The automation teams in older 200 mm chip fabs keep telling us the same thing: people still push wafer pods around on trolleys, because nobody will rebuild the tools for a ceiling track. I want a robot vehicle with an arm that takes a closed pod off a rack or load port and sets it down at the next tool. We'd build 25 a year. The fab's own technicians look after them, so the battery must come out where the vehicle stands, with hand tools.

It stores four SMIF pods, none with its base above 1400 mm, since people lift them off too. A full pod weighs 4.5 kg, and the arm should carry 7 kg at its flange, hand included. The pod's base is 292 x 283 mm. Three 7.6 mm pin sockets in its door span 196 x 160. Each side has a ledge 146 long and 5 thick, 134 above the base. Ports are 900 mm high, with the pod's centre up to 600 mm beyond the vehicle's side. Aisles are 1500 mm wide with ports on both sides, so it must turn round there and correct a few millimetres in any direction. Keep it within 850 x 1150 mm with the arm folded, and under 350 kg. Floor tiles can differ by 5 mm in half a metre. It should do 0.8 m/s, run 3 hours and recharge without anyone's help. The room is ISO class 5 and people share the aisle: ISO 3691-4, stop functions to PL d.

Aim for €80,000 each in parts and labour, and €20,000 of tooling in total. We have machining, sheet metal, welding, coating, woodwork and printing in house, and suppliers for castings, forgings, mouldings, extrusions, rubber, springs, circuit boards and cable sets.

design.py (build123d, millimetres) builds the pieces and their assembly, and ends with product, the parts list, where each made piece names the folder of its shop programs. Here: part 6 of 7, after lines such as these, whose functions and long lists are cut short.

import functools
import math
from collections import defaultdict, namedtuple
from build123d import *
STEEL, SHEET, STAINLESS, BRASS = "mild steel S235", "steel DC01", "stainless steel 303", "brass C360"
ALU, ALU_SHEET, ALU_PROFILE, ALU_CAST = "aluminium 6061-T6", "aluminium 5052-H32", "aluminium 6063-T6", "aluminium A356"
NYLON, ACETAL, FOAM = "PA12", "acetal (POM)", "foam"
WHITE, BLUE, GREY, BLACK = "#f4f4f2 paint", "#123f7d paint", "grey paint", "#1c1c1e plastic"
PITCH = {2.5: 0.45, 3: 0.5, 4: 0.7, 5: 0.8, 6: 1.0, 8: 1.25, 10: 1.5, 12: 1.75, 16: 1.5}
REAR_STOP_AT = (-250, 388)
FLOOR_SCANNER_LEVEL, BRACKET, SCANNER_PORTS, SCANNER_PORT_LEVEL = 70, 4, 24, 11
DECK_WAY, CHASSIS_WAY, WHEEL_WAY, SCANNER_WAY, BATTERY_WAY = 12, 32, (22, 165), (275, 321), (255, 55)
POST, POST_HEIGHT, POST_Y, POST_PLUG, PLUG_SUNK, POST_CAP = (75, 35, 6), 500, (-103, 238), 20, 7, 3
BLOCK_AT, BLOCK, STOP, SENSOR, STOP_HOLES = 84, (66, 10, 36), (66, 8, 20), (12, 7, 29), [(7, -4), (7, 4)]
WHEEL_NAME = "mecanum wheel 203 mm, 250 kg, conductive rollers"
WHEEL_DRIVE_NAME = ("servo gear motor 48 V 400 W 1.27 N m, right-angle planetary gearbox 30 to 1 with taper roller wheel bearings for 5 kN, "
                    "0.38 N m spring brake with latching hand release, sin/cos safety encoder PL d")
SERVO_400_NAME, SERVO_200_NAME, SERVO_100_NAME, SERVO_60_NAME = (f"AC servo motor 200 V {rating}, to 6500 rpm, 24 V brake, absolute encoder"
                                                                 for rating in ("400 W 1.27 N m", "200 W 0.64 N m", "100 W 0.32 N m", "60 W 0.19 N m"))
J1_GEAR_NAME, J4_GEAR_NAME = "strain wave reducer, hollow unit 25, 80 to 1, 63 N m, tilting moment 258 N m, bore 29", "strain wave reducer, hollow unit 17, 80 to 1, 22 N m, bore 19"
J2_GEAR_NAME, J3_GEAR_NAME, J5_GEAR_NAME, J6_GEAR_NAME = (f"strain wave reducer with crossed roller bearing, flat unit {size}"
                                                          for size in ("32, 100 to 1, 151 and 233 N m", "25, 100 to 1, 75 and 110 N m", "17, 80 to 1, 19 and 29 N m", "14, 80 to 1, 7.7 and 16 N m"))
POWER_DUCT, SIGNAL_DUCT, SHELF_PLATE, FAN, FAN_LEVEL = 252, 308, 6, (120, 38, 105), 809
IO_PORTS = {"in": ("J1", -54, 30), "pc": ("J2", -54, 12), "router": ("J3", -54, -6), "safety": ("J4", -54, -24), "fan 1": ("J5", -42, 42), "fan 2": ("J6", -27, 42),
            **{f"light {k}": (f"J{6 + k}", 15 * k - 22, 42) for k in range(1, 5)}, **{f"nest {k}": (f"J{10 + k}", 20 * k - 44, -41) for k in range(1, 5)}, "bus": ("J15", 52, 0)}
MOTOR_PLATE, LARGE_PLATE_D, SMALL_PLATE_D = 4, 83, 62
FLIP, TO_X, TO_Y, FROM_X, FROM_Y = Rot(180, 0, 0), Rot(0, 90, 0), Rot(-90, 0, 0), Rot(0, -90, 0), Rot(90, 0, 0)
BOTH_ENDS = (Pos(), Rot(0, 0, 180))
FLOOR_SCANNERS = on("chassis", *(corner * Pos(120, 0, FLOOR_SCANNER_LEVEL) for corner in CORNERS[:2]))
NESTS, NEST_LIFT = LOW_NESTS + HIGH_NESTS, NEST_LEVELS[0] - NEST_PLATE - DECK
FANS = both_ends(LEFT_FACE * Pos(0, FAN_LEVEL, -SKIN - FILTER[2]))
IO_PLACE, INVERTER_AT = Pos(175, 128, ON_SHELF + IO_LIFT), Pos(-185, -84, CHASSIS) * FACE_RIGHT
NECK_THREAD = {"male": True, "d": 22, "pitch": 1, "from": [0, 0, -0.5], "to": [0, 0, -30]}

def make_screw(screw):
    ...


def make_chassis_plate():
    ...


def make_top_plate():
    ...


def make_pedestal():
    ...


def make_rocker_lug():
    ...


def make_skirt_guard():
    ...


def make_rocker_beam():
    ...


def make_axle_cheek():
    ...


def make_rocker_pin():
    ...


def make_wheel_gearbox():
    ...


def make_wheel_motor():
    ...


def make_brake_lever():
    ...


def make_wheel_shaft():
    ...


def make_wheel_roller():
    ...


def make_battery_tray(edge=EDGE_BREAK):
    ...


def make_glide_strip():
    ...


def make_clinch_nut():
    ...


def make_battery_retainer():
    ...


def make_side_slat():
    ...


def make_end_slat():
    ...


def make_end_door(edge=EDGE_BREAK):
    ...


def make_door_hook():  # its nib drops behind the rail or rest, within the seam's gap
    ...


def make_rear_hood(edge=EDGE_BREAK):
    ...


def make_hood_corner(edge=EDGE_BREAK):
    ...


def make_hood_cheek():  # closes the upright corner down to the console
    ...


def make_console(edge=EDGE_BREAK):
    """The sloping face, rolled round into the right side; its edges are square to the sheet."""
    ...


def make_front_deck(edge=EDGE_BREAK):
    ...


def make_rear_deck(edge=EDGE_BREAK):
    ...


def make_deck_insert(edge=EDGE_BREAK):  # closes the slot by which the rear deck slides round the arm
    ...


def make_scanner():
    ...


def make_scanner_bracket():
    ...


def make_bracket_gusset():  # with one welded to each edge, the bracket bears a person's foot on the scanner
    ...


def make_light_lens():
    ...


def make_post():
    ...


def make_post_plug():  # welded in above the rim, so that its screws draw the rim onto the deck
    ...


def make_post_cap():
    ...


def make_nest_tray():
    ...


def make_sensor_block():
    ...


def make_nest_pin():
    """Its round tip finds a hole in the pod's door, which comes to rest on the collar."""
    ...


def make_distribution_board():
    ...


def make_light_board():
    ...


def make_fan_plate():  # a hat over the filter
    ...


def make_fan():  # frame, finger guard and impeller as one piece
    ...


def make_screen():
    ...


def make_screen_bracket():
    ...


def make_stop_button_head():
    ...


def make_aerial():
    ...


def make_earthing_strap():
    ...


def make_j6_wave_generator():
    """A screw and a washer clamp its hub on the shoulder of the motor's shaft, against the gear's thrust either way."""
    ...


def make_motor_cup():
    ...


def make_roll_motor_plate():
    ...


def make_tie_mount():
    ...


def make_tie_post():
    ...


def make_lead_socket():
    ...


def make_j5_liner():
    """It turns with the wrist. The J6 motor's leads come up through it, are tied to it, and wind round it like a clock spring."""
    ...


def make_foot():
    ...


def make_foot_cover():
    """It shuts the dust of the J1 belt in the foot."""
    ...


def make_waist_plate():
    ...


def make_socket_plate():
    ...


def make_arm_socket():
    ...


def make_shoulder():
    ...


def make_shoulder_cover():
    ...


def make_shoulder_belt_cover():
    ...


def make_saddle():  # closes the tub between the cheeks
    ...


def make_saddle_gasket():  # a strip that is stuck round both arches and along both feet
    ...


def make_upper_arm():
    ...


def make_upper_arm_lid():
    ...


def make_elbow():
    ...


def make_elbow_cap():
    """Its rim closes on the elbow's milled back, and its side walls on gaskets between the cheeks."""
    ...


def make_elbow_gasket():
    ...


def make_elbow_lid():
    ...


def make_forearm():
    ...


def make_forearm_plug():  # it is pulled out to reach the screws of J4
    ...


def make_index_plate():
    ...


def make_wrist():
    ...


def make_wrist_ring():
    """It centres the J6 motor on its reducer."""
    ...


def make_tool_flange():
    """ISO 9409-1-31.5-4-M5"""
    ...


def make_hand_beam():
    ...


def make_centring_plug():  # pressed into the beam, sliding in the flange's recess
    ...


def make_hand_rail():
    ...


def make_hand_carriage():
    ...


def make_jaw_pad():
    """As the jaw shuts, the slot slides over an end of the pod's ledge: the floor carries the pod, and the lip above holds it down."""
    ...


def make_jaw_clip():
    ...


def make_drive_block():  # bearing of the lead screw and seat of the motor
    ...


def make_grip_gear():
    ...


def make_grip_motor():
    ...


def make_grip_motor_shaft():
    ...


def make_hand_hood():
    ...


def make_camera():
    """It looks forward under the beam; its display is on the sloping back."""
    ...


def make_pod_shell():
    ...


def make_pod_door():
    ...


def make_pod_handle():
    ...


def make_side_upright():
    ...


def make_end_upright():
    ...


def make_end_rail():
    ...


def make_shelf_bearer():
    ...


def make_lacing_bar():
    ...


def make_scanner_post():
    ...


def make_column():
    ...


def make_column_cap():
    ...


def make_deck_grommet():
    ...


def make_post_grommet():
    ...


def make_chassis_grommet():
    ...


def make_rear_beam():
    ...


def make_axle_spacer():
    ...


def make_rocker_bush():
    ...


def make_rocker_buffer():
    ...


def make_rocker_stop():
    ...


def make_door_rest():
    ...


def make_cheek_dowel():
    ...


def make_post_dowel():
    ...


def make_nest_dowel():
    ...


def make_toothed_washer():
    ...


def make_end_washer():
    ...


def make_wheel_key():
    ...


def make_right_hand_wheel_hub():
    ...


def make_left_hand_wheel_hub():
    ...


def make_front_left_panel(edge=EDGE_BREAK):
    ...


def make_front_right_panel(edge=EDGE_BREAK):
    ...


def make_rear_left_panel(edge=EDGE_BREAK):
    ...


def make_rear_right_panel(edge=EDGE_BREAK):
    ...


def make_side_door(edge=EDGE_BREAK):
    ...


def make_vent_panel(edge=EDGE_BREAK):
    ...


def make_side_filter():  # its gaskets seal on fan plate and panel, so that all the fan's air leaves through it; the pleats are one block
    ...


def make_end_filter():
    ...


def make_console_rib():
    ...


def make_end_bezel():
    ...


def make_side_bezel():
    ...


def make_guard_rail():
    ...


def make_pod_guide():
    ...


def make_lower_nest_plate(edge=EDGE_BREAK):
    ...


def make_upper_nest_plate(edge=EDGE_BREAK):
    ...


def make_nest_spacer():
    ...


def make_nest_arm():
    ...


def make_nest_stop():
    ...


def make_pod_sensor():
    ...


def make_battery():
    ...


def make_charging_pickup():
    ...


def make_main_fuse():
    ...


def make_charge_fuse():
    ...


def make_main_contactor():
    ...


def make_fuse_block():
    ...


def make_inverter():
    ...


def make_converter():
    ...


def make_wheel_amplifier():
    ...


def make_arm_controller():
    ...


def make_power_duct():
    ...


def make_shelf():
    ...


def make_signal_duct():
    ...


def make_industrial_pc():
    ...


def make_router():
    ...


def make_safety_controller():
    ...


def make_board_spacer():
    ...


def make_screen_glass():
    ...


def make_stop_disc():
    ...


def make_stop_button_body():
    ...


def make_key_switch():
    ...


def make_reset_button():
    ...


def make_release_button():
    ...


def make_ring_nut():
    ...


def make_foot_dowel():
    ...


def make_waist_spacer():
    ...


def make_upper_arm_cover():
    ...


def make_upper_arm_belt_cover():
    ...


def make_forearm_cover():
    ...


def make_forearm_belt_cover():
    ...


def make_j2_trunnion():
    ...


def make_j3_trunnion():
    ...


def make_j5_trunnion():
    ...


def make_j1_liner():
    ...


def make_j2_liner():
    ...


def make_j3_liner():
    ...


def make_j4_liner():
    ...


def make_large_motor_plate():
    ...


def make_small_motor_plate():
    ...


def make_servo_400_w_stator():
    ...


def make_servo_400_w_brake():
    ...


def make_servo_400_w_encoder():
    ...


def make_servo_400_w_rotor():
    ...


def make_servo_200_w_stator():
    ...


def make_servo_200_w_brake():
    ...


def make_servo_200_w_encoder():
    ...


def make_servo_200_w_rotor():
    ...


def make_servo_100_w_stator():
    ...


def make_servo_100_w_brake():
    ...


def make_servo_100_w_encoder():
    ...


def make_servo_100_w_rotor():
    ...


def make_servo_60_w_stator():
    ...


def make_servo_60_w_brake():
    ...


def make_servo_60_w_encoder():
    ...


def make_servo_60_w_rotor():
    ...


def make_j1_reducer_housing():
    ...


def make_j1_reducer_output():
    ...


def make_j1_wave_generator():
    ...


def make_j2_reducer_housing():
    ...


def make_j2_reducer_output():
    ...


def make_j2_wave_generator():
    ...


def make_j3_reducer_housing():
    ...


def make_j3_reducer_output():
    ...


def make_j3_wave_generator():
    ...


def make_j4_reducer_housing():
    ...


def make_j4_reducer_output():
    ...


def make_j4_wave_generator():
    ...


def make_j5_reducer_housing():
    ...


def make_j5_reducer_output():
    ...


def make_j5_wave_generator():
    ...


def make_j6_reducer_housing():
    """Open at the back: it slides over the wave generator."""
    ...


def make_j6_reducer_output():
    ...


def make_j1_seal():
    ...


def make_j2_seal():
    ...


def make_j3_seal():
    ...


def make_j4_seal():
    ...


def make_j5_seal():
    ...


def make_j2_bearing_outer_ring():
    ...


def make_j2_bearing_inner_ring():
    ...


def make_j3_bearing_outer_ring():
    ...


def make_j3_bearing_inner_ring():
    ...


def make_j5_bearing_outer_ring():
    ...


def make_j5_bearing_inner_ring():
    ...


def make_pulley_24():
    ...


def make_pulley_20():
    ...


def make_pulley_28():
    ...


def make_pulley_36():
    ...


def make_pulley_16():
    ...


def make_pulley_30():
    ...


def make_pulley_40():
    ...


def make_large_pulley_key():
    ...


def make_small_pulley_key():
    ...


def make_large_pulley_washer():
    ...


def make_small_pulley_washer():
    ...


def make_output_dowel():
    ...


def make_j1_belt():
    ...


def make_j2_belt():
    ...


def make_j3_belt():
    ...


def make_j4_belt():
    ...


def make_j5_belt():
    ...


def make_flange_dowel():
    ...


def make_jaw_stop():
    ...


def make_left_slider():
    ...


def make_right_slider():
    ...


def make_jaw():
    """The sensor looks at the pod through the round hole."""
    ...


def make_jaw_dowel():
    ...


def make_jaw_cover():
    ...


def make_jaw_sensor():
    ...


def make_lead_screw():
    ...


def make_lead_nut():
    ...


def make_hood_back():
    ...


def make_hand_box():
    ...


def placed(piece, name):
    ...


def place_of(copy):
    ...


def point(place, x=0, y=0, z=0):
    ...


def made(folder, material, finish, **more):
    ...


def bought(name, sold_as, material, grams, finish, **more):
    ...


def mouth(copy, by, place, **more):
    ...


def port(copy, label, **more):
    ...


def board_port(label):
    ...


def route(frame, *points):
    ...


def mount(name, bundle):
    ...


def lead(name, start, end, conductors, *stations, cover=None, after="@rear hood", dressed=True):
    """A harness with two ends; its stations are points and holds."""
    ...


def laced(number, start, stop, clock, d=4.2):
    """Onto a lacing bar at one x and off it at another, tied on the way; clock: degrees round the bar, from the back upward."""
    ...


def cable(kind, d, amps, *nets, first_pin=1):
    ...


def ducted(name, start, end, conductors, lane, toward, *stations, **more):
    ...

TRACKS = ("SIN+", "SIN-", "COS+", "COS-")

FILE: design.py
def safety_harnesses():
    safety = functools.partial(port, "Safety controller")
    to_floor = lambda side: [*((SCANNER_WAY[0], SCANNER_WAY[1] + 4 * side, z) for z in (300, 190)),
                             *route(FLOOR_SCANNERS[1][1], (-121 + 3 * side, -44, 102 + 3 * side), *((-124, side * SCANNER_PORTS / 2, z) for z in (80, SCANNER_PORT_LEVEL)))]
    scanners = {1: ((8, 492), -1, [*laced(1, 8, -240, 270, 5), (-240, -372, 480), (-132, -380, 470), (-132, -416, 470)]),
                2: ((14, 494), 1, [(14, 217, 494), *laced(2, 40, 95, 340, 5), (95, 416, 470), (130, 416, 470)]),
                3: ((-4, 494), 1, [(-4, 217, 494), *laced(2, -32, -255, 350, 5), (-262, 275, 470), (-286, 321, 470)]),
                4: ((8, 494), 1, [(8, 210, 490), *laced(2, 32, 261, 295, 5), (263, 248, 530), (263, 248, 745), (286, 321, 745)]),
                5: ((14, 500), -1, [*laced(1, 14, -258, 315, 5), (-258, -205, 440), *route(BOTH_ENDS[1], *to_floor(-1))]),
                6: ((2, 494), 1, [*laced(2, 2, 262, 225, 5), (262, 215, 440), *to_floor(-1)])}
    fields = lambda k: cable("8x0.14 cable", 5, 0.2, "SAFE24", f"OSSD{k}A", "GND", f"OSSD{k}B", *(f"FIELD{k}_{line}" for line in ("A1", "A2", "B1", "B2")))
    found = [ducted(f"Scanner {k}", safety(f"scanner {k}"), port(f"Scanner-{k}", "side" if k < 5 else "rear"), fields(k), lane, toward, *points) for k, (lane, toward, points) in scanners.items()]
    ranging = {5: (-1, [(-12, -216, 496), *laced(1, -40, -250, 225, 4.5), (-250, -220, 440), *route(BOTH_ENDS[1], *to_floor(1))]), 6: (1, [(-12, 224, 500), *laced(2, 16, 254, 20, 4.5), (256, 226, 440), *to_floor(1)])}
    found += [ducted(f"Scanner {k} network", port("Router", f"scanner {k}"), port(f"Scanner-{k}", "net"), cable("Cat6 patch cable", 4.5, 0.1), (-12, 492), toward, *points) for k, (toward, points) in ranging.items()]
    contacts = lambda name: cable("4x0.25 cable", 4.2, 0.1, *(f"{name}{k}_{end}" for k in (1, 2) for end in ("OUT", "IN")))
    control = lambda axle: cable("8x0.14 cable, twisted pairs", 5, 0.1, *(f"{axle}_{net}" for net in ("STO1", "STO2", "SBC1", "CAN_H", "CAN_L", "SBC2", "RAMP", "GND")))
    for k, (axle, ties) in enumerate((("front", 3), ("rear", 2)), 1):
        start, end = safety(f"{axle} speed"), port(f"Wheel amplifier-{k}", "speed")
        tracks = cable("8x0.14 screened cable, twisted pairs", 5, 0.02, *(f"W{wheel}_{track}" for wheel in (2 * k - 1, 2 * k) for track in TRACKS))
        mounts, x, y = [mount(f"{axle} speed {n + 1}", 5) for n in range(ties)], end["at"][0], start["at"][1]
        _, lane, level = mounts[0]["at"]
        found.append(lead(f"{axle.capitalize()} wheel speeds", start, end, tracks, (276, y, 520), (276, y, level), (244, lane, level), *mounts, (x, lane, level), (x, 315, 380)))
    return found + [
        ducted("Stop button", safety("stop"), port("Stop button body-1", "io"), contacts("STOP"), (14, 530), -1,
               (14, -212, 536), *laced(1, -16, -104, 135), (-104, -232, 680), (-104, -290, 715)),
        ducted("Rear stop button", safety("rear stop"), port("Stop button body-2", "io"), contacts("REAR_STOP"), (19, 506), 1,
               *laced(2, 19, -235, 220), (-258, 190, 530), (-250, 200, 600), (-250, 300, 790), (*REAR_STOP_AT, 800)),
        lead("Release button", safety("release"), port("Release button", "io"), contacts("RELEASE"), (145, 28, 585), (90, 56, 560), (60, 56, 512), (10, 56, 508), (10, 150, 506), (10, 214, 500),
             *laced(2, -18, -160, 310), (-160, 245, 530), (-150, 320, 810)),
        ducted("Reset button", safety("reset"), port("Reset button", "io"), cable("2x0.25 cable", 3.8, 0.1, "RESET_OUT", "RESET_IN"), (8, 528), -1,
               *laced(1, 8, -135, 90), (-135, -225, 690), (-135, -250, 752)),
        ducted("Arm stop", safety("arm"), port("Arm controller", "stop"), cable("4x0.25 cable", 4.2, 0.1, "EES1", "EES11", "EES2", "EES21"), (2, 532), -1,
               *laced(1, 2, -60, 45), (-60, -215, 700), (-60, -295, 700)),
        ducted("Front amplifier control", safety("front"), port("Wheel amplifier-1", "control"), control("FRONT"), (0, 520), 1, (0, 212, 538), *laced(2, -34, -140, 35, 5), (-140, 315, 480)),
        ducted("Rear amplifier control", safety("rear"), port("Wheel amplifier-2", "control"), control("REAR"), (10, 518), 1, (20, 200, 503), (25, 315, 490)),
        lead("Contactor coil", safety("contactor"), port("Main contactor", "coil"), cable("4x0.25 cable", 4.2, 0.3, "COIL+", "COIL-", "MIRROR_OUT", "MIRROR_IN"),
             (272, -84, 520), (272, -84, 440), (165, 0, 350), dressed=False),
        lead("Key switch", port("Converter", "key"), port("Key switch", "io"), cable("2x0.5 cable", 4.6, 0.1, "REMOTE", "REMOTE_RETURN"), (-150, 130, 310), (-19, 104, 310), (-19, 70, 276),
             (-19, -150, 276), (-19, -224, 340), (-19, -224, 520), *laced(1, -45, -120, 180, 4.6)[1:], (-120, -232, 700), (-101, -275, 768)),
    ]


def signal_harnesses():
    patch = cable("Cat6 patch cable", 4.5, 0.1)
    supply = lambda net, amps: cable("2x0.5 cable", 4.2, amps, net, "GND")
    above = lambda label, height: point(IO_PLACE, IO_PORTS[label][1] + 2, IO_PORTS[label][2], height)
    found = [
        lead("PC network", port("Industrial PC", "net"), port("Router", "pc"), patch, (-12, -56, 510), (-12, 56, 510), (-60, 56, 510)),
        lead("Safety network", port("Router", "safety"), port("Safety controller", "net"), patch, (-45, 112, 510), (4, 112, 530), (4, 28, 532), (45, 28, 528)),
        ducted("Arm network", port("Router", "arm"), port("Arm controller", "net"), patch, (-4, 504), -1, (-4, -160, 504), (-25, -232, 500), (-25, -232, 715), (-25, -295, 715)),
        ducted("Screen", port("Industrial PC", "screen"), port("Screen", "in"), cable("USB cable", 4, 2), (-6, 512), -1, *laced(1, -6, 70, 0), (70, -203, 580), (15, -235, 685), (15, -320, 706)),
        lead("Aerial", port("Router", "aerial"), port("Aerial", "in"), cable("coax", 2.8, 0.1), (-170, 128, 580), *laced(2, -170, -74, 80, 2.8), (-74, 379, 800)),
        ducted("PC supply", port("Industrial PC", "in"), board_port("pc"), supply("PC24", 2), (-19, 506), 1, (-19, 172, 506), (60, 172, 535), above("pc", 47)),
        lead("Router supply", port("Router", "in"), board_port("router"), supply("NET24", 0.4), (45, 140, 506), (95, 122, 530), above("router", 42)),
        lead("Safety supply", port("Safety controller", "in"), board_port("safety"), supply("SAFE24", 1.9), (85, 28, 500), (85, 104, 525), above("safety", 37)),
        ducted("Battery data", port("Industrial PC", "battery"), port("Battery", "data"), cable("3x0.14 cable, twisted", 3.2, 0.1, "BMS_CAN_H", "BMS_CAN_L", "BMS_GND"), (20, 510), -1,
               (20, -214, 502), *laced(1, 45, 250, 225, 3.2), (250, -213, 420), (262, 30, 330), (255, 44, 255), (255, 44, 195), (255, 12, 165), (255, 12, 132)),
        ducted("Board bus", port("Industrial PC", "bus"), board_port("bus"), cable("3x0.14 cable, twisted", 3.2, 0.1, "A", "B", "GND"), (-18, 530), 1, (-18, 112, 536), (60, 112, 536), above("bus", 50)),
    ]
    for k, side in ((1, -1), (2, 1)):
        fan = mouth(f"Fan-{k}", "lead", Pos(FANS[k - 1][1].position) * Pos(-20 * side, FAN[0] / 2, -40) * TO_Y)
        plug = above(f"fan {k}", 45)
        found.append(lead(f"Fan {k}", fan, board_port(f"fan {k}"), cable("2x0.25 cable", 3.4, 0.8, "FAN24", "GND"), (219 * side, 85, 769), (228 * side, 95, 700), (258 * side, 130, 580),
                          *laced(2, 245 * side, plug[0], 185, 3.4), plug))
    lights = [[(60, 140, 536), (-22, 140, 536), *laced(1, -22, -245, 10, 3.4), (-245, -203, 640), (-232, -362, 712)],
              [*laced(2, 184, 75, 60, 3.4), (75, 380, 590), (100, 390, 712), (205, 390, 712), (240, 367, 712)],
              [*laced(2, 199, -232, 105, 3.4), (-232, 300, 690), (-225, 358, 712)],
              [(60, 140, 532), (22, 140, 534), *laced(1, 22, 245, 90, 3.4), (245, -215, 640), (228, -362, 712)]]
    for k, points in enumerate(lights, 1):
        found.append(lead(f"Light {k}", board_port(f"light {k}"), {"board": f"Light board-{k}", "ref": "J1"}, cable("2x0.25 cable", 3.4, 0.02, "AUX24", "LIGHT"),
                          above(f"light {k}", 50), *points))
    for k, (_, nest) in enumerate(NESTS, 1):
        x, y = (BLOCK_AT, SENSOR[1] / 2 - BLOCK[1]) if k < 3 else (POST[0] / 2, POST[1] / 2 + 1)
        up_the_post = route(nest, (x, y, -280), (46, y, -60), (62.5, 18, -22), (62.5, -32, -22), (BLOCK_AT, -32, -24), (BLOCK_AT, -6.5, -24)) if k > 2 else []
        drop, lane = (nest.position.X + x, nest.position.Y + y, 840), -8 - 2 * k
        points = ([(60, 84, 538), (lane, 84, 537), (lane, -190, 537), *laced(3, lane, drop[0], 330 + 10 * k, 2.8)] if k % 2 else laced(2, 100, drop[0], 105 + 13 * k, 2.8))
        found.append(lead(f"Nest {k}", board_port(f"nest {k}") | {"fitted_in_place": True}, mouth(f"Pod sensor-{k}", "lead", place_of(f"Pod sensor-{k}") * Pos(0, 0, -SENSOR[2] / 2) * FLIP),
                          cable("3x0.14 cable", 2.8, 0.03, "AUX24", f"POD{k}", "GND"), above(f"nest {k}", 52), *points, drop, *up_the_post))
    return found


if __name__ == "__main__":
    assembly = Compound(children=[
        *placed(make_chassis_plate(), "Chassis plate"),  # Chassis plate
        *placed(make_side_upright(), "Side upright"),  # Side upright
        *placed(make_end_upright(), "End upright"),  # End upright
        *placed(make_end_rail(), "End rail"),  # End rail
        *placed(make_shelf_bearer(), "Shelf bearer"),  # Shelf bearer
        *placed(make_lacing_bar(), "Lacing bar"),  # Lacing bar
        *placed(make_scanner_post(), "Scanner post"),  # Scanner post
        *placed(make_column(), "Column"),  # Column
        *placed(make_column_cap(), "Column cap"),  # Column cap
        *placed(make_top_plate(), "Top plate"),  # Top plate
        *placed(make_deck_grommet(), "Deck grommet"),  # Deck grommet
        *placed(make_post_grommet(), "Post grommet"),  # Post grommet
        *placed(make_chassis_grommet(), "Chassis grommet"),  # Chassis grommet
        *placed(make_rocker_lug(), "Rocker lug"),  # Rocker lug
        *placed(make_rocker_stop(), "Rocker stop"),  # Rocker stop
        *placed(make_skirt_guard(), "Skirt guard"),  # Skirt guard
        *placed(make_door_rest(), "Door rest"),  # Door rest
        *placed(make_pedestal(), "Pedestal"),  # Pedestal
        *placed(make_rocker_beam(), "Rocker beam"),  # Rocker beam
        *placed(make_rear_beam(), "Rear beam"),  # Rear beam
        *placed(make_axle_spacer(), "Axle spacer"),  # Axle spacer
        *placed(make_axle_cheek(), "Axle cheek"),  # Axle cheek
        *placed(make_cheek_dowel(), "Cheek dowel"),  # Cheek dowel
        *placed(make_rocker_pin(), "Rocker pin"),  # Rocker pin
        *placed(make_rocker_bush(), "Rocker bush"),  # Rocker bush
        *placed(make_rocker_buffer(), "Rocker buffer"),  # Rocker buffer
        *placed(make_end_washer(), "End washer"),  # End washer
        *placed(make_wheel_gearbox(), "Wheel gearbox"),  # Wheel gearbox
        *placed(make_wheel_motor(), "Wheel motor"),  # Wheel motor
        *placed(make_brake_lever(), "Brake lever"),  # Brake lever
        *placed(make_wheel_shaft(), "Wheel shaft"),  # Wheel shaft
        *placed(make_wheel_key(), "Wheel key"),  # Wheel key
        *placed(make_right_hand_wheel_hub(), "Right-hand wheel hub"),  # Right-hand wheel hub
        *placed(make_left_hand_wheel_hub(), "Left-hand wheel hub"),  # Left-hand wheel hub
        *placed(make_wheel_roller(), "Wheel roller"),  # Wheel roller
        *placed(make_battery_tray(), "Battery tray"),  # Battery tray
        *placed(make_glide_strip(), "Glide strip"),  # Glide strip
        *placed(make_clinch_nut(), "Clinch nut"),  # Clinch nut
        *placed(make_battery_retainer(), "Battery retainer"),  # Battery retainer
        *placed(make_front_left_panel(), "Front left panel"),  # Front left panel
        *placed(make_front_right_panel(), "Front right panel"),  # Front right panel
        *placed(make_rear_left_panel(), "Rear left panel"),  # Rear left panel
        *placed(make_rear_right_panel(), "Rear right panel"),  # Rear right panel
        *placed(make_side_door(), "Side door"),  # Side door
        *placed(make_end_door(), "End door"),  # End door
        *placed(make_door_hook(), "Door hook"),  # Door hook
        *placed(make_vent_panel(), "Vent panel"),  # Vent panel
        *placed(make_side_slat(), "Side slat"),  # Side slat
        *placed(make_end_slat(), "End slat"),  # End slat
        *placed(make_side_filter(), "Side filter"),  # Side filter
        *placed(make_end_filter(), "End filter"),  # End filter
        *placed(make_rear_hood(), "Rear hood"),  # Rear hood
        *placed(make_hood_corner(), "Hood corner"),  # Hood corner
        *placed(make_hood_cheek(), "Hood cheek"),  # Hood cheek
        *placed(make_console(), "Console"),  # Console
        *placed(make_console_rib(), "Console rib"),  # Console rib
        *placed(make_front_deck(), "Front deck"),  # Front deck
        *placed(make_rear_deck(), "Rear deck"),  # Rear deck
        *placed(make_deck_insert(), "Deck insert"),  # Deck insert
        *placed(make_scanner(), "Scanner"),  # Scanner
        *placed(make_end_bezel(), "End bezel"),  # End bezel
        *placed(make_side_bezel(), "Side bezel"),  # Side bezel
        *placed(make_scanner_bracket(), "Scanner bracket"),  # Scanner bracket
        *placed(make_bracket_gusset(), "Bracket gusset"),  # Bracket gusset
        *placed(make_light_lens(), "Light lens"),  # Light lens
        *placed(make_post(), "Post"),  # Post
        *placed(make_post_plug(), "Post plug"),  # Post plug
        *placed(make_post_dowel(), "Post dowel"),  # Post dowel
        *placed(make_post_cap(), "Post cap"),  # Post cap
        *placed(make_guard_rail(), "Guard rail"),  # Guard rail
        *placed(make_pod_guide(), "Pod guide"),  # Pod guide
        *placed(make_lower_nest_plate(), "Lower nest plate"),  # Lower nest plate
        *placed(make_upper_nest_plate(), "Upper nest plate"),  # Upper nest plate
        *placed(make_nest_spacer(), "Nest spacer"),  # Nest spacer
        *placed(make_nest_arm(), "Nest arm"),  # Nest arm
        *placed(make_nest_dowel(), "Nest dowel"),  # Nest dowel
        *placed(make_nest_tray(), "Nest tray"),  # Nest tray
        *placed(make_nest_pin(), "Nest pin"),  # Nest pin
        *placed(make_sensor_block(), "Sensor block"),  # Sensor block
        *placed(make_nest_stop(), "Nest stop"),  # Nest stop
        *placed(make_pod_sensor(), "Pod sensor"),  # Pod sensor
        *placed(make_battery(), "Battery"),  # Battery
        *placed(make_charging_pickup(), "Charging pickup"),  # Charging pickup
        *placed(make_earthing_strap(), "Earthing strap"),  # Earthing strap
        *placed(make_main_fuse(), "Main fuse"),  # Main fuse
        *placed(make_charge_fuse(), "Charge fuse"),  # Charge fuse
        *placed(make_main_contactor(), "Main contactor"),  # Main contactor
        *placed(make_fuse_block(), "Fuse block"),  # Fuse block
        *placed(make_inverter(), "Inverter"),  # Inverter
        *placed(make_toothed_washer(), "Toothed washer"),  # Toothed washer
        *placed(make_converter(), "Converter"),  # Converter
        *placed(make_wheel_amplifier(), "Wheel amplifier"),  # Wheel amplifier
        *placed(make_arm_controller(), "Arm controller"),  # Arm controller
        *placed(make_power_duct(), "Power duct"),  # Power duct
        *placed(make_shelf(), "Shelf"),  # Shelf
        *placed(make_signal_duct(), "Signal duct"),  # Signal duct
        *placed(make_industrial_pc(), "Industrial PC"),  # Industrial PC
        *placed(make_router(), "Router"),  # Router
        *placed(make_safety_controller(), "Safety controller"),  # Safety controller
        *placed(make_distribution_board(), "Distribution board"),  # Distribution board
        *placed(make_board_spacer(), "Board spacer"),  # Board spacer
        *placed(make_light_board(), "Light board"),  # Light board
        *placed(make_fan_plate(), "Fan plate"),  # Fan plate
        *placed(make_fan(), "Fan"),  # Fan
        *placed(make_screen(), "Screen"),  # Screen
        *placed(make_screen_glass(), "Screen glass"),  # Screen glass
        *placed(make_screen_bracket(), "Screen bracket"),  # Screen bracket
        *placed(make_stop_disc(), "Stop disc"),  # Stop disc
        *placed(make_stop_button_body(), "Stop button body"),  # Stop button body
        *placed(make_stop_button_head(), "Stop button head"),  # Stop button head
        *placed(make_key_switch(), "Key switch"),  # Key switch
        *placed(make_reset_button(), "Reset button"),  # Reset button
        *placed(make_release_button(), "Release button"),  # Release button
        *placed(make_ring_nut(), "Ring nut"),  # Ring nut

        *placed(make_aerial(), "Aerial"),  # Aerial
        *placed(make_foot(), "Foot"),  # Foot
        *placed(make_foot_cover(), "Foot cover"),  # Foot cover
        *placed(make_foot_dowel(), "Foot dowel"),  # Foot dowel
        *placed(make_waist_plate(), "Waist plate"),  # Waist plate
        *placed(make_waist_spacer(), "Waist spacer"),  # Waist spacer
        *placed(make_socket_plate(), "Socket plate"),  # Socket plate
        *placed(make_arm_socket(), "Arm socket"),  # Arm socket
        *placed(make_shoulder(), "Shoulder"),  # Shoulder
        *placed(make_shoulder_cover(), "Shoulder cover"),  # Shoulder cover
        *placed(make_shoulder_belt_cover(), "Shoulder belt cover"),  # Shoulder belt cover
        *placed(make_saddle(), "Saddle"),  # Saddle
        *placed(make_saddle_gasket(), "Saddle gasket"),  # Saddle gasket
        *placed(make_upper_arm(), "Upper arm"),  # Upper arm
        *placed(make_upper_arm_cover(), "Upper arm cover"),  # Upper arm cover
        *placed(make_upper_arm_belt_cover(), "Upper arm belt cover"),  # Upper arm belt cover
        *placed(make_upper_arm_lid(), "Upper arm lid"),  # Upper arm lid
        *placed(make_elbow(), "Elbow"),  # Elbow
        *placed(make_elbow_cap(), "Elbow cap"),  # Elbow cap
        *placed(make_elbow_gasket(), "Elbow gasket"),  # Elbow gasket
        *placed(make_elbow_lid(), "Elbow lid"),  # Elbow lid
        *placed(make_forearm(), "Forearm"),  # Forearm
        *placed(make_forearm_cover(), "Forearm cover"),  # Forearm cover
        *placed(make_forearm_belt_cover(), "Forearm belt cover"),  # Forearm belt cover
        *placed(make_forearm_plug(), "Forearm plug"),  # Forearm plug
        *placed(make_wrist(), "Wrist"),  # Wrist
        *placed(make_wrist_ring(), "Wrist ring"),  # Wrist ring
        *placed(make_tool_flange(), "Tool flange"),  # Tool flange
        *placed(make_j2_trunnion(), "J2 trunnion"),  # J2 trunnion
        *placed(make_j3_trunnion(), "J3 trunnion"),  # J3 trunnion
        *placed(make_j5_trunnion(), "J5 trunnion"),  # J5 trunnion
        *placed(make_tie_mount(), "Tie mount"),  # Tie mount
        *placed(make_tie_post(), "Tie post"),  # Tie post
        *placed(make_lead_socket(), "Lead socket"),  # Lead socket
        *placed(make_index_plate(), "Index plate"),  # Index plate
        *placed(make_output_dowel(), "Output dowel"),  # Output dowel
        *placed(make_j1_liner(), "J1 liner"),  # J1 liner
        *placed(make_j2_liner(), "J2 liner"),  # J2 liner
        *placed(make_j3_liner(), "J3 liner"),  # J3 liner
        *placed(make_j4_liner(), "J4 liner"),  # J4 liner
        *placed(make_j5_liner(), "J5 liner"),  # J5 liner
        *placed(make_large_motor_plate(), "Large motor plate"),  # Large motor plate
        *placed(make_motor_cup(), "Motor cup"),  # Motor cup
        *placed(make_small_motor_plate(), "Small motor plate"),  # Small motor plate
        *placed(make_roll_motor_plate(), "Roll motor plate"),  # Roll motor plate
        *placed(make_servo_400_w_stator(), "Servo 400 W stator"),  # Servo 400 W stator
        *placed(make_servo_400_w_brake(), "Servo 400 W brake"),  # Servo 400 W brake
        *placed(make_servo_400_w_encoder(), "Servo 400 W encoder"),  # Servo 400 W encoder
        *placed(make_servo_400_w_rotor(), "Servo 400 W rotor"),  # Servo 400 W rotor
        *placed(make_servo_200_w_stator(), "Servo 200 W stator"),  # Servo 200 W stator
        *placed(make_servo_200_w_brake(), "Servo 200 W brake"),  # Servo 200 W brake
        *placed(make_servo_200_w_encoder(), "Servo 200 W encoder"),  # Servo 200 W encoder
        *placed(make_servo_200_w_rotor(), "Servo 200 W rotor"),  # Servo 200 W rotor
        *placed(make_servo_100_w_stator(), "Servo 100 W stator"),  # Servo 100 W stator
        *placed(make_servo_100_w_brake(), "Servo 100 W brake"),  # Servo 100 W brake
        *placed(make_servo_100_w_encoder(), "Servo 100 W encoder"),  # Servo 100 W encoder
        *placed(make_servo_100_w_rotor(), "Servo 100 W rotor"),  # Servo 100 W rotor
        *placed(make_servo_60_w_stator(), "Servo 60 W stator"),  # Servo 60 W stator
        *placed(make_servo_60_w_brake(), "Servo 60 W brake"),  # Servo 60 W brake
        *placed(make_servo_60_w_encoder(), "Servo 60 W encoder"),  # Servo 60 W encoder
        *placed(make_servo_60_w_rotor(), "Servo 60 W rotor"),  # Servo 60 W rotor
        *placed(make_j1_reducer_housing(), "J1 reducer housing"),  # J1 reducer housing
        *placed(make_j1_reducer_output(), "J1 reducer output"),  # J1 reducer output
        *placed(make_j1_wave_generator(), "J1 wave generator"),  # J1 wave generator
        *placed(make_j2_reducer_housing(), "J2 reducer housing"),  # J2 reducer housing
        *placed(make_j2_reducer_output(), "J2 reducer output"),  # J2 reducer output
        *placed(make_j2_wave_generator(), "J2 wave generator"),  # J2 wave generator
        *placed(make_j3_reducer_housing(), "J3 reducer housing"),  # J3 reducer housing
        *placed(make_j3_reducer_output(), "J3 reducer output"),  # J3 reducer output
        *placed(make_j3_wave_generator(), "J3 wave generator"),  # J3 wave generator
        *placed(make_j4_reducer_housing(), "J4 reducer housing"),  # J4 reducer housing
        *placed(make_j4_reducer_output(), "J4 reducer output"),  # J4 reducer output
        *placed(make_j4_wave_generator(), "J4 wave generator"),  # J4 wave generator
        *placed(make_j5_reducer_housing(), "J5 reducer housing"),  # J5 reducer housing
        *placed(make_j5_reducer_output(), "J5 reducer output"),  # J5 reducer output
        *placed(make_j5_wave_generator(), "J5 wave generator"),  # J5 wave generator
        *placed(make_j6_reducer_housing(), "J6 reducer housing"),  # J6 reducer housing
        *placed(make_j6_reducer_output(), "J6 reducer output"),  # J6 reducer output
        *placed(make_j6_wave_generator(), "J6 wave generator"),  # J6 wave generator
        *placed(make_j1_seal(), "J1 seal"),  # J1 seal
        *placed(make_j2_seal(), "J2 seal"),  # J2 seal
        *placed(make_j3_seal(), "J3 seal"),  # J3 seal
        *placed(make_j4_seal(), "J4 seal"),  # J4 seal
        *placed(make_j5_seal(), "J5 seal"),  # J5 seal
        *placed(make_j2_bearing_outer_ring(), "J2 bearing outer ring"),  # J2 bearing outer ring
        *placed(make_j2_bearing_inner_ring(), "J2 bearing inner ring"),  # J2 bearing inner ring
        *placed(make_j3_bearing_outer_ring(), "J3 bearing outer ring"),  # J3 bearing outer ring
        *placed(make_j3_bearing_inner_ring(), "J3 bearing inner ring"),  # J3 bearing inner ring
        *placed(make_j5_bearing_outer_ring(), "J5 bearing outer ring"),  # J5 bearing outer ring
        *placed(make_j5_bearing_inner_ring(), "J5 bearing inner ring"),  # J5 bearing inner ring
        *placed(make_pulley_24(), "Pulley 24"),  # Pulley 24
        *placed(make_pulley_20(), "Pulley 20"),  # Pulley 20
        *placed(make_pulley_28(), "Pulley 28"),  # Pulley 28
        *placed(make_pulley_36(), "Pulley 36"),  # Pulley 36
        *placed(make_pulley_16(), "Pulley 16"),  # Pulley 16
        *placed(make_pulley_30(), "Pulley 30"),  # Pulley 30
        *placed(make_pulley_40(), "Pulley 40"),  # Pulley 40
        *placed(make_large_pulley_key(), "Large pulley key"),  # Large pulley key
        *placed(make_small_pulley_key(), "Small pulley key"),  # Small pulley key
        *placed(make_large_pulley_washer(), "Large pulley washer"),  # Large pulley washer
        *placed(make_small_pulley_washer(), "Small pulley washer"),  # Small pulley washer
        *placed(make_j1_belt(), "J1 belt"),  # J1 belt
        *placed(make_j2_belt(), "J2 belt"),  # J2 belt
        *placed(make_j3_belt(), "J3 belt"),  # J3 belt
        *placed(make_j4_belt(), "J4 belt"),  # J4 belt
        *placed(make_j5_belt(), "J5 belt"),  # J5 belt
        *placed(make_hand_beam(), "Hand beam"),  # Hand beam
        *placed(make_centring_plug(), "Centring plug"),  # Centring plug
        *placed(make_flange_dowel(), "Flange dowel"),  # Flange dowel
        *placed(make_jaw_stop(), "Jaw stop"),  # Jaw stop
        *placed(make_hand_rail(), "Hand rail"),  # Hand rail
        *placed(make_hand_carriage(), "Hand carriage"),  # Hand carriage
        *placed(make_left_slider(), "Left slider"),  # Left slider
        *placed(make_right_slider(), "Right slider"),  # Right slider
        *placed(make_jaw(), "Jaw"),  # Jaw
        *placed(make_jaw_dowel(), "Jaw dowel"),  # Jaw dowel
        *placed(make_jaw_pad(), "Jaw pad"),  # Jaw pad
        *placed(make_jaw_sensor(), "Jaw sensor"),  # Jaw sensor
        *placed(make_jaw_cover(), "Jaw cover"),  # Jaw cover
        *placed(make_jaw_clip(), "Jaw clip"),  # Jaw clip
        *placed(make_drive_block(), "Drive block"),  # Drive block
        *placed(make_lead_screw(), "Lead screw"),  # Lead screw
        *placed(make_lead_nut(), "Lead nut"),  # Lead nut
        *placed(make_grip_gear(), "Grip gear"),  # Grip gear
        *placed(make_grip_motor(), "Grip motor"),  # Grip motor
        *placed(make_grip_motor_shaft(), "Grip motor shaft"),  # Grip motor shaft
        *placed(make_hand_hood(), "Hand hood"),  # Hand hood
        *placed(make_hood_back(), "Hood back"),  # Hood back
        *placed(make_camera(), "Camera"),  # Camera
        *placed(make_hand_box(), "Hand box"),  # Hand box
        *placed(make_pod_shell(), "Pod shell"),  # Pod shell
        *placed(make_pod_door(), "Pod door"),  # Pod door
        *placed(make_pod_handle(), "Pod handle"),  # Pod handle
        *placed(make_screw("ISO10642 M3x8"), "Flush screw M3x8"),  # Flush screw M3x8
        *placed(make_screw("ISO10642 M3x10"), "Flush screw M3x10"),  # Flush screw M3x10
        *placed(make_screw("ISO10642 M3x12"), "Flush screw M3x12"),  # Flush screw M3x12
        *placed(make_screw("ISO10642 M4x10"), "Flush screw M4x10"),  # Flush screw M4x10
        *placed(make_screw("ISO10642 M4x12"), "Flush screw M4x12"),  # Flush screw M4x12
        *placed(make_screw("ISO10642 M4x16"), "Flush screw M4x16"),  # Flush screw M4x16
        *placed(make_screw("ISO10642 M4x20"), "Flush screw M4x20"),  # Flush screw M4x20
        *placed(make_screw("ISO10642 M5x16"), "Flush screw M5x16"),  # Flush screw M5x16
        *placed(make_screw("ISO4026 M3x4"), "Set screw M3x4"),  # Set screw M3x4
        *placed(make_screw("ISO4026 M3x6"), "Set screw M3x6"),  # Set screw M3x6
        *placed(make_screw("ISO4762 M2.5x10"), "Cap screw M2.5x10"),  # Cap screw M2.5x10
        *placed(make_screw("ISO4762 M3x6"), "Cap screw M3x6"),  # Cap screw M3x6
        *placed(make_screw("ISO4762 M3x8"), "Cap screw M3x8"),  # Cap screw M3x8
        *placed(make_screw("ISO4762 M3x10"), "Cap screw M3x10"),  # Cap screw M3x10
        *placed(make_screw("ISO4762 M3x12"), "Cap screw M3x12"),  # Cap screw M3x12
        *placed(make_screw("ISO4762 M3x14"), "Cap screw M3x14"),  # Cap screw M3x14
        *placed(make_screw("ISO4762 M3x16"), "Cap screw M3x16"),  # Cap screw M3x16
        *placed(make_screw("ISO4762 M3x30"), "Cap screw M3x30"),  # Cap screw M3x30
        *placed(make_screw("ISO4762 M3x45"), "Cap screw M3x45"),  # Cap screw M3x45
        *placed(make_screw("ISO4762 M4x8"), "Cap screw M4x8"),  # Cap screw M4x8
        *placed(make_screw("ISO4762 M4x10"), "Cap screw M4x10"),  # Cap screw M4x10
        *placed(make_screw("ISO4762 M4x14"), "Cap screw M4x14"),  # Cap screw M4x14
        *placed(make_screw("ISO4762 M4x16"), "Cap screw M4x16"),  # Cap screw M4x16
        *placed(make_screw("ISO4762 M5x10"), "Cap screw M5x10"),  # Cap screw M5x10
        *placed(make_screw("ISO4762 M5x12"), "Cap screw M5x12"),  # Cap screw M5x12
        *placed(make_screw("ISO4762 M5x14"), "Cap screw M5x14"),  # Cap screw M5x14
        *placed(make_screw("ISO4762 M5x16"), "Cap screw M5x16"),  # Cap screw M5x16
        *placed(make_screw("ISO4762 M5x20"), "Cap screw M5x20"),  # Cap screw M5x20
        *placed(make_screw("ISO4762 M5x40"), "Cap screw M5x40"),  # Cap screw M5x40
        *placed(make_screw("ISO4762 M6x12"), "Cap screw M6x12"),  # Cap screw M6x12
        *placed(make_screw("ISO4762 M6x16"), "Cap screw M6x16"),  # Cap screw M6x16
        *placed(make_screw("ISO4762 M6x20"), "Cap screw M6x20"),  # Cap screw M6x20
        *placed(make_screw("ISO4762 M6x30"), "Cap screw M6x30"),  # Cap screw M6x30
        *placed(make_screw("ISO4762 M8x14"), "Cap screw M8x14"),  # Cap screw M8x14
        *placed(make_screw("ISO4762 M8x20"), "Cap screw M8x20"),  # Cap screw M8x20
        *placed(make_screw("ISO4762 M8x25"), "Cap screw M8x25"),  # Cap screw M8x25
        *placed(make_screw("ISO4762 M8x45"), "Cap screw M8x45"),  # Cap screw M8x45
        *placed(make_screw("ISO4762 M12x30"), "Cap screw M12x30"),  # Cap screw M12x30
        *placed(make_screw("ISO7380 M3x6"), "Button screw M3x6"),  # Button screw M3x6
        *placed(make_screw("ISO7380 M3x8"), "Button screw M3x8"),  # Button screw M3x8
        *placed(make_screw("ISO7380 M4x6"), "Button screw M4x6"),  # Button screw M4x6
        *placed(make_screw("ISO7380 M4x8"), "Button screw M4x8"),  # Button screw M4x8
        *placed(make_screw("ISO7380 M4x12"), "Button screw M4x12"),  # Button screw M4x12
        *placed(make_screw("PANEL M4x8"), "Door screw M4x8"),  # Door screw M4x8
        *placed(make_screw("TAPPING 2.9x9.5"), "Tapping screw 2.9x9.5"),  # Tapping screw 2.9x9.5
        *placed(make_screw("TAPPING 5.5x16"), "Tapping screw 5.5x16"),  # Tapping screw 5.5x16
    ])

    product = {
        "name": "Cleanroom mobile manipulator for 200 mm wafer pods",
        "yearly": 25,
        "pieces": {
            "Chassis plate": made("chassis_plate", STEEL, GREY),
            "Side upright": made("side_upright", STEEL, GREY),
            "End upright": made("end_upright", STEEL, GREY),
            "End rail": made("end_rail", STEEL, GREY),
            "Shelf bearer": made("shelf_bearer", STEEL, GREY),
            "Lacing bar": made("lacing_bar", STEEL, GREY),
            "Scanner post": made("scanner_post", STEEL, GREY),
            "Column": made("column", STEEL, GREY),
            "Column cap": made("column_cap", STEEL, GREY),
            "Top plate": made("top_plate", STEEL, GREY),
            "Deck grommet": bought("Deck grommet", "push-in cable grommet for a 12 mm hole, 11 long", "rubber EPDM", 1, "black rubber"),
            "Post grommet": bought("Post grommet", "push-in cable grommet for a 12 mm hole, 6 long", "rubber EPDM", 1, "black rubber"),
            "Chassis grommet": bought("Chassis grommet", "push-in cable grommet for a 32 mm hole, 10 long", "rubber EPDM", 3, "black rubber"),
            "Rocker lug": made("rocker_lug", STEEL, GREY),
            "Rocker stop": made("rocker_stop", STEEL, GREY),
            "Skirt guard": made("skirt_guard", STEEL, GREY),
            "Door rest": made("door_rest", STEEL, GREY),
            "Pedestal": made("pedestal", ALU, "aluminium"),
            "Rocker beam": made("rocker_beam", STEEL, "zinc steel"),
            "Rear beam": made("rear_beam", STEEL, "zinc steel"),
            "Axle spacer": made("axle_spacer", STEEL, "zinc steel"),
            "Axle cheek": made("axle_cheek", STEEL, "zinc steel"),
            "Cheek dowel": bought("Cheek dowel", "ISO2338 8x24", "steel", 9, "bright steel"),
            "Rocker pin": made("rocker_pin", STAINLESS, "stainless steel"),
            "Rocker bush": bought("Rocker bush", "sintered bronze bush 16 x 20 x 25", "sintered bronze", 19, "bronze"),
            "Rocker buffer": bought("Rocker buffer", "rubber buffer 40 x 30, M8 female, 70 Shore A, 380 N/mm", "rubber NR", 75, "black rubber"),
            "End washer": bought("End washer", "large washer 8.4 x 30 x 2", "stainless steel 304", 10, "stainless steel"),
            "Wheel gearbox": bought("Wheel gearbox", WHEEL_DRIVE_NAME, "steel", 3700, "grey steel"),
            "Wheel motor": bought("Wheel motor", WHEEL_DRIVE_NAME, "steel and copper", 1700, "black paint"),
            "Brake lever": bought("Brake lever", WHEEL_DRIVE_NAME, "steel", 45, "red paint"),
            "Wheel shaft": bought("Wheel shaft", WHEEL_DRIVE_NAME, "alloy steel", 300, "bright steel"),
            "Wheel key": bought("Wheel key", "parallel key DIN 6885 A 6 x 6 x 28", "steel C45", 8, "bright steel"),
            "Right-hand wheel hub": bought("Right-hand wheel hub", WHEEL_NAME, "steel", 2300, "zinc steel"),
            "Left-hand wheel hub": bought("Left-hand wheel hub", WHEEL_NAME, "steel", 2300, "zinc steel"),
            "Wheel roller": bought("Wheel roller", WHEEL_NAME, "polyurethane on steel", 150, "grey plastic"),
            "Battery tray": made("battery_tray", SHEET, GREY),
            "Glide strip": made("glide_strip", ACETAL, "white plastic"),
            "Clinch nut": {"bought": "CLINCH M6"},
            "Battery retainer": made("battery_retainer", SHEET, GREY),
            "Front left panel": made("front_left_panel", SHEET, WHITE),
            "Front right panel": made("front_right_panel", SHEET, WHITE),
            "Rear left panel": made("rear_left_panel", SHEET, WHITE),
            "Rear right panel": made("rear_right_panel", SHEET, WHITE),
            "Side door": made("side_door", SHEET, WHITE),
            "End door": made("end_door", SHEET, WHITE),
            "Door hook": made("door_hook", SHEET, WHITE),
            "Vent panel": made("vent_panel", SHEET, WHITE),
            "Side slat": made("side_slat", SHEET, WHITE),
            "End slat": made("end_slat", SHEET, WHITE),
            "Side filter": bought("Side filter", "mini-pleat HEPA filter cassette H14, 170 x 152 x 60, 0.75 m2, 165 Pa at 55 m3/h, with foam gaskets", "felt", 280, "white plastic"),
            "End filter": bought("End filter", "coarse inlet filter mat G2, 220 x 150 x 2.5, on a frame 9 high", "felt", 20, "dark grey plastic"),
            "Rear hood": made("rear_hood", SHEET, WHITE),
            "Hood corner": made("hood_corner", SHEET, WHITE),
            "Hood cheek": made("hood_cheek", SHEET, WHITE),
            "Console": made("console", SHEET, WHITE),
            "Console rib": made("console_rib", STEEL, WHITE),
            "Front deck": made("front_deck", ALU_SHEET, WHITE),
            "Rear deck": made("rear_deck", ALU_SHEET, WHITE),
            "Deck insert": made("deck_insert", ALU_SHEET, WHITE),
            "Scanner": bought("Scanner", "safety laser scanner 270 degrees, 24 V 4 W, two OSSD outputs, four field sets by two input pairs, range data by Ethernet", "aluminium and PC", 800, "#26272b plastic"),
            "End bezel": made("end_bezel", "ABS", BLACK),
            "Side bezel": made("side_bezel", "ABS", BLACK),
            "Scanner bracket": made("scanner_bracket", SHEET, "black paint"),
            "Bracket gusset": made("bracket_gusset", SHEET, "black paint"),
            "Light lens": made("light_lens", "resin", "#6ff5d8 plastic"),
            "Post": made("post", ALU_PROFILE, WHITE),
            "Post plug": made("post_plug", ALU, WHITE),
            "Post dowel": bought("Post dowel", "ISO2338 6x32", "steel", 7, "bright steel"),
            "Post cap": made("post_cap", ALU, WHITE),
            "Guard rail": made("guard_rail", "aluminium 7075-T6", WHITE),
            "Pod guide": made("pod_guide", ALU_PROFILE, WHITE),
            "Lower nest plate": made("lower_nest_plate", ALU_SHEET, BLUE),
            "Upper nest plate": made("upper_nest_plate", ALU_SHEET, BLUE),
            "Nest spacer": bought("Nest spacer", "aluminium spacer 4.5 x 12 x 4", ALU, 1, "aluminium"),
            "Nest arm": made("nest_arm", ALU, "aluminium"),
            "Nest dowel": bought("Nest dowel", "ISO2338 6x16", "steel", 3.5, "bright steel"),
            "Nest tray": made("nest_tray", ALU_SHEET, BLUE),
            "Nest pin": made("nest_pin", STAINLESS, "stainless steel"),
            "Sensor block": made("sensor_block", ALU, BLUE),
            "Nest stop": made("nest_stop", ALU, BLUE),
            "Pod sensor": bought("Pod sensor", "miniature photoelectric sensor 24 V, PNP, with lead", "PBT", 10, BLACK),
            "Battery": bought("Battery", "lithium iron phosphate battery 51.2 V 42 Ah, with 100 A fuse and battery management: cut-off on each port, shunt, thermistors, CAN, charger control", "steel case", 24000, "dark grey paint"),
            "Charging pickup": bought("Charging pickup", "inductive charging pickup with charger, 56 V 30 A, enable input and status output", "potted ferrite and copper", 3000, BLACK),
            "Earthing strap": bought("Earthing strap", "conductive earthing strap 20 x 2, with metal eye", "rubber", 12, "black rubber"),
            "Main fuse": bought("Main fuse", "DC fuse holder, two-pole, 80 V, with 50 A fuse and a 7.5 A branch", "PA6", 180, "grey plastic"),
            "Charge fuse": bought("Charge fuse", "DC fuse holder, two-pole, 80 V, with 40 A fuses of 10 kA and a capped SB50 socket for a cable charger", "PA6", 220, "grey plastic"),
            "Main contactor": bought("Main contactor", "DC contactor, two-pole, 80 V 100 A, 24 V coil, with mirror contact and precharge", "PBT-GF30", 650, BLACK),
            "Fuse block": bought("Fuse block", "fused distribution block 80 V: 40 A, 20 A, 20 A and a spare way", "PA6", 300, "grey plastic"),
            "Inverter": bought("Inverter", "sine inverter 48 V to 230 V 1500 W, 3000 W for 3 s, with 6 A breaker and residual current trip", "aluminium case", 4500, "#2b5aa0 paint"),
            "Toothed washer": bought("Toothed washer", "toothed lock washer DIN 6797 A 5.3", "spring steel", 0.2, "zinc steel"),
            "Converter": bought("Converter", "DC converter 48 V to 24 V 8 A, short-circuit proof, with remote on and off", "aluminium case", 700, "aluminium"),
            "Wheel amplifier": bought("Wheel amplifier", "two-axis servo amplifier 48 V 2 x 10 A, with stop ramp, brake chopper, sin/cos outputs, and safe torque off and safe brake control to PL d", "aluminium case", 900, "aluminium"),
            "Arm controller": bought("Arm controller", "six-axis robot controller 230 V 1300 W, with servo amplifiers, brake outputs, two-channel stop function to PL d (timed SS1, then safe torque off) and a socket for the pendant with its enabling switch", "steel case", 12500, "dark grey paint"),
            "Power duct": bought("Power duct", "slotted wiring duct 60 x 60, 252 long", "PVC", 110, "grey plastic"),
            "Shelf": made("shelf", ALU_SHEET, "aluminium"),
            "Signal duct": bought("Signal duct", "slotted wiring duct 60 x 60, 308 long", "PVC", 130, "grey plastic"),
            "Industrial PC": bought("Industrial PC", "fanless industrial PC 24 V 45 W, with CAN and RS-485", "aluminium case", 1800, "dark grey paint"),
            "Router": bought("Router", "wireless LAN client with network switch 24 V 8 W", "aluminium case", 450, "#2b5aa0 paint"),
            "Safety controller": bought("Safety controller", "modular safety controller 24 V 15 W, PL d, with drive monitors for four sin/cos encoders (SS1, safe speed and direction) and fieldbus gateway", "PC-ABS", 1350, "yellow plastic"),
            "Distribution board": made("distribution_board", "FR4", "green"),
            "Board spacer": bought("Board spacer", "nylon spacer 3.2 x 6 x 8", "PA6", 0.2, "white plastic"),
            "Light board": made("light_board", "FR4", "green"),
            "Fan plate": made("fan_plate", "galvanised steel DX51D", "zinc steel"),
            "Fan": bought("Fan", "axial fan 120 x 120 x 38 with finger guard, 24 V 19 W, 320 m3/h, 230 Pa", "PBT", 360, BLACK),
            "Screen": bought("Screen", "touch screen 11.6 inch, USB-C, 10 W", "glass and steel", 1300, "#15161a plastic"),
            "Screen glass": bought("Screen glass", "touch screen 11.6 inch, USB-C, 10 W", "glass", 90, "#cfd9e6 plastic"),
            "Screen bracket": made("screen_bracket", "galvanised steel DX51D", "zinc steel"),
            "Stop disc": bought("Stop disc", "yellow legend disc 60 mm for a stop button", "PVC", 3, "#f0bf1a plastic"),
            "Stop button body": bought("Stop button body", "emergency stop button 22 mm, 32 mm head, twist release, 2 NC, M12", "PA6", 35, BLACK, threads=[NECK_THREAD]),
            "Stop button head": bought("Stop button head", "emergency stop button 22 mm, 32 mm head, twist release, 2 NC, M12", "PA6", 9, "#ee4433 plastic"),
            "Key switch": bought("Key switch", "panel key switch 22 mm, 2 positions, maintained, 1 NO, M12", "PA6", 45, BLACK, threads=[NECK_THREAD]),
            "Reset button": bought("Reset button", "panel key switch 22 mm, spring return, 1 NO, M12", "PA6", 45, BLACK, threads=[NECK_THREAD]),
            "Release button": bought("Release button", "panel push button 22 mm, 2 NO, M12", "PA6", 25, BLACK, threads=[NECK_THREAD]),
            "Ring nut": bought("Ring nut", "ring nut M22 x 1", "PA6", 3, "grey plastic", threads=[{"male": False, "d": 22, "pitch": 1, "from": [0, 0, 0], "to": [0, 0, 6]}]),
            "Aerial": bought("Aerial", "wireless LAN rod aerial, M8 stud, SMA", "TPU", 30, BLACK, threads=[{"male": True, "d": 8, "pitch": 1.25, "from": [0, 0, 0], "to": [0, 0, -18]}]),
            "Foot": made("foot", ALU_CAST, WHITE),
            "Foot cover": made("foot_cover", NYLON, WHITE),
            "Foot dowel": bought("Foot dowel", "ISO2338 8x24", "steel", 9, "bright steel"),
            "Waist plate": made("waist_plate", ALU, "aluminium"),
            "Waist spacer": made("waist_spacer", ALU, "aluminium"),
            "Socket plate": made("socket_plate", SHEET, "zinc steel"),
            "Arm socket": bought("Arm socket", "heavy-duty bulkhead connector, size 16 B, 72 crimp contacts, 250 V 10 A", "aluminium", 260, GREY),
            "Shoulder": made("shoulder", ALU_CAST, WHITE),
            "Shoulder cover": made("shoulder_cover", NYLON, WHITE),
            "Shoulder belt cover": made("shoulder_belt_cover", NYLON, WHITE),
            "Saddle": made("saddle", NYLON, WHITE),
            "Saddle gasket": bought("Saddle gasket", "self-adhesive closed-cell silicone foam strip 5 x 3, 430 long", FOAM, 3, "white rubber"),
            "Upper arm": made("upper_arm", ALU_CAST, WHITE),
            "Upper arm cover": made("upper_arm_cover", NYLON, WHITE),
            "Upper arm belt cover": made("upper_arm_belt_cover", NYLON, WHITE),
            "Upper arm lid": made("upper_arm_lid", ALU_SHEET, WHITE),
            "Elbow": made("elbow", ALU_CAST, WHITE),
            "Elbow cap": made("elbow_cap", NYLON, WHITE),
            "Elbow gasket": made("elbow_gasket", FOAM, "white rubber"),
            "Elbow lid": made("elbow_lid", ALU_SHEET, WHITE),
            "Forearm": made("forearm", ALU_CAST, WHITE),
            "Forearm cover": made("forearm_cover", NYLON, WHITE),
            "Forearm belt cover": made("forearm_belt_cover", NYLON, WHITE),
            "Forearm plug": bought("Forearm plug", "push-in blanking plug for a 48 mm hole", "silicone rubber", 9, "white rubber"),
            "Wrist": made("wrist", ALU_CAST, WHITE),
            "Wrist ring": made("wrist_ring", ALU, WHITE),
            "Tool flange": made("tool_flange", STAINLESS, "stainless steel"),
            "J2 trunnion": made("j2_trunnion", ALU, "aluminium"),
            "J3 trunnion": made("j3_trunnion", ALU, "aluminium"),
            "J5 trunnion": made("j5_trunnion", ALU, "aluminium"),
            "Tie mount": bought("Tie mount", "screw-on cable tie mount 16 x 10 x 5", "PA6", 0.6, "white plastic"),
            "Tie post": bought("Tie post", "hex standoff M4 x 40, male", BRASS, 10, "nickel", threads=[{"male": True, "d": 4, "pitch": PITCH[4], "from": [0, 0, 0], "to": [0, 0, -MOTOR_PLATE]}]),
            "Lead socket": bought("Lead socket", "bulkhead socket M12, 8 pins, thread M16 x 1.5, with a pin header at its back", BRASS, 12, "nickel", threads=[{"male": True, "d": 16, "pitch": PITCH[16], "from": [0, 0, 0], "to": [0, 0, -7]}]),
            "Index plate": made("index_plate", ALU_SHEET, "aluminium"),
            "Output dowel": bought("Output dowel", "ISO2338 3x8", "steel", 0.4, "bright steel"),
            "J1 liner": made("j1_liner", ACETAL, "white plastic"),
            "J2 liner": made("j2_liner", ACETAL, "white plastic"),
            "J3 liner": made("j3_liner", ACETAL, "white plastic"),
            "J4 liner": made("j4_liner", ACETAL, "white plastic"),
            "J5 liner": made("j5_liner", ACETAL, "white plastic"),
            "Large motor plate": made("large_motor_plate", ALU, "aluminium"),
            "Motor cup": made("motor_cup", ALU, "aluminium"),
            "Small motor plate": made("small_motor_plate", ALU, "aluminium"),
            "Roll motor plate": made("roll_motor_plate", ALU, "aluminium"),
            "Servo 400 W stator": bought("Servo 400 W stator", SERVO_400_NAME, "steel and copper", 900, "black paint"),
            "Servo 400 W brake": bought("Servo 400 W brake", SERVO_400_NAME, "steel", 380, "grey steel"),
            "Servo 400 W encoder": bought("Servo 400 W encoder", SERVO_400_NAME, "PBT-GF30", 70, "red plastic"),
            "Servo 400 W rotor": bought("Servo 400 W rotor", SERVO_400_NAME, "steel", 300, "bright steel"),
            "Servo 200 W stator": bought("Servo 200 W stator", SERVO_200_NAME, "steel and copper", 620, "black paint"),
            "Servo 200 W brake": bought("Servo 200 W brake", SERVO_200_NAME, "steel", 380, "grey steel"),
            "Servo 200 W encoder": bought("Servo 200 W encoder", SERVO_200_NAME, "PBT-GF30", 70, "red plastic"),
            "Servo 200 W rotor": bought("Servo 200 W rotor", SERVO_200_NAME, "steel", 220, "bright steel"),
            "Servo 100 W stator": bought("Servo 100 W stator", SERVO_100_NAME, "steel and copper", 270, "black paint"),
            "Servo 100 W brake": bought("Servo 100 W brake", SERVO_100_NAME, "steel", 160, "grey steel"),
            "Servo 100 W encoder": bought("Servo 100 W encoder", SERVO_100_NAME, "PBT-GF30", 30, "red plastic"),
            "Servo 100 W rotor": bought("Servo 100 W rotor", SERVO_100_NAME, "steel", 80, "bright steel"),
            "Servo 60 W stator": bought("Servo 60 W stator", SERVO_60_NAME, "steel and copper", 170, "black paint"),
            "Servo 60 W brake": bought("Servo 60 W brake", SERVO_60_NAME, "steel", 110, "grey steel"),
            "Servo 60 W encoder": bought("Servo 60 W encoder", SERVO_60_NAME, "PBT-GF30", 25, "red plastic"),
            "Servo 60 W rotor": bought("Servo 60 W rotor", SERVO_60_NAME, "steel", 55, "bright steel"),
            "J1 reducer housing": bought("J1 reducer housing", J1_GEAR_NAME, "alloy steel", 1428, "grey steel"),
            "J1 reducer output": bought("J1 reducer output", J1_GEAR_NAME, "bearing steel", 420, "bright steel"),
            "J1 wave generator": bought("J1 wave generator", J1_GEAR_NAME, "alloy steel", 200, "bright steel"),
            "J2 reducer housing": bought("J2 reducer housing", J2_GEAR_NAME, "alloy steel", 1050, "grey steel"),
            "J2 reducer output": bought("J2 reducer output", J2_GEAR_NAME, "bearing steel", 650, "bright steel"),
            "J2 wave generator": bought("J2 wave generator", J2_GEAR_NAME, "alloy steel", 300, "bright steel"),
            "J3 reducer housing": bought("J3 reducer housing", J3_GEAR_NAME, "alloy steel", 580, "grey steel"),
            "J3 reducer output": bought("J3 reducer output", J3_GEAR_NAME, "bearing steel", 320, "bright steel"),
            "J3 wave generator": bought("J3 wave generator", J3_GEAR_NAME, "alloy steel", 140, "bright steel"),
            "J4 reducer housing": bought("J4 reducer housing", J4_GEAR_NAME, "alloy steel", 700, "grey steel"),
            "J4 reducer output": bought("J4 reducer output", J4_GEAR_NAME, "bearing steel", 200, "bright steel"),
            "J4 wave generator": bought("J4 wave generator", J4_GEAR_NAME, "alloy steel", 100, "bright steel"),
            "J5 reducer housing": bought("J5 reducer housing", J5_GEAR_NAME, "alloy steel", 190, "grey steel"),
            "J5 reducer output": bought("J5 reducer output", J5_GEAR_NAME, "bearing steel", 100, "bright steel"),
            "J5 wave generator": bought("J5 wave generator", J5_GEAR_NAME, "alloy steel", 45, "bright steel"),
            "J6 reducer housing": bought("J6 reducer housing", J6_GEAR_NAME, "alloy steel", 115, "bright steel"),
            "J6 reducer output": bought("J6 reducer output", J6_GEAR_NAME, "bearing steel", 115, "bright steel"),
            "J6 wave generator": bought("J6 wave generator", J6_GEAR_NAME, "alloy steel", 40, "bright steel"),
            "J1 seal": bought("J1 seal", "rotary shaft lip seal 90 x 98", "rubber FKM", 6, "black rubber"),
            "J2 seal": bought("J2 seal", "rotary shaft lip seal 90 x 98", "rubber FKM", 6, "black rubber"),
            "J3 seal": bought("J3 seal", "rotary shaft lip seal 70 x 78", "rubber FKM", 5, "black rubber"),
            "J4 seal": bought("J4 seal", "rotary shaft lip seal 64 x 70", "rubber FKM", 3, "black rubber"),
            "J5 seal": bought("J5 seal", "rotary shaft lip seal 51 x 57", "rubber FKM", 2, "black rubber"),
            "J2 bearing outer ring": bought("J2 bearing outer ring", "thin section bearing 50 x 65 x 7, radial, sealed 2RS, cleanroom grease, C3, 6.1 kN", "bearing steel", 27, "ground steel"),
            "J2 bearing inner ring": bought("J2 bearing inner ring", "thin section bearing 50 x 65 x 7, radial, sealed 2RS, cleanroom grease, C3, 6.1 kN", "bearing steel", 24, "ground steel"),
            "J3 bearing outer ring": bought("J3 bearing outer ring", "thin section bearing 40 x 52 x 7, radial, sealed 2RS, cleanroom grease, C3, 3.4 kN", "bearing steel", 17, "ground steel"),
            "J3 bearing inner ring": bought("J3 bearing inner ring", "thin section bearing 40 x 52 x 7, radial, sealed 2RS, cleanroom grease, C3, 3.4 kN", "bearing steel", 16, "ground steel"),
            "J5 bearing outer ring": bought("J5 bearing outer ring", "thin section bearing 25 x 37 x 7, radial, sealed 2RS, cleanroom grease, C3, 4.3 kN", "bearing steel", 12, "ground steel"),
            "J5 bearing inner ring": bought("J5 bearing inner ring", "thin section bearing 25 x 37 x 7, radial, sealed 2RS, cleanroom grease, C3, 4.3 kN", "bearing steel", 10, "ground steel"),
            "Pulley 24": bought("Pulley 24", "timing pulley HTD 5M, 24 teeth, 9 mm belt, bore 11 with keyway", ALU, 32, "aluminium"),
            "Pulley 20": bought("Pulley 20", "timing pulley HTD 5M, 20 teeth, 9 mm belt, bore 11 with keyway", ALU, 20, "aluminium"),
            "Pulley 28": bought("Pulley 28", "timing pulley HTD 5M, 28 teeth, 9 mm belt, bore 11 with keyway", ALU, 43, "aluminium"),
            "Pulley 36": bought("Pulley 36", "timing pulley HTD 5M, 36 teeth, 9 mm belt, bolted ring", ALU, 42, "aluminium"),
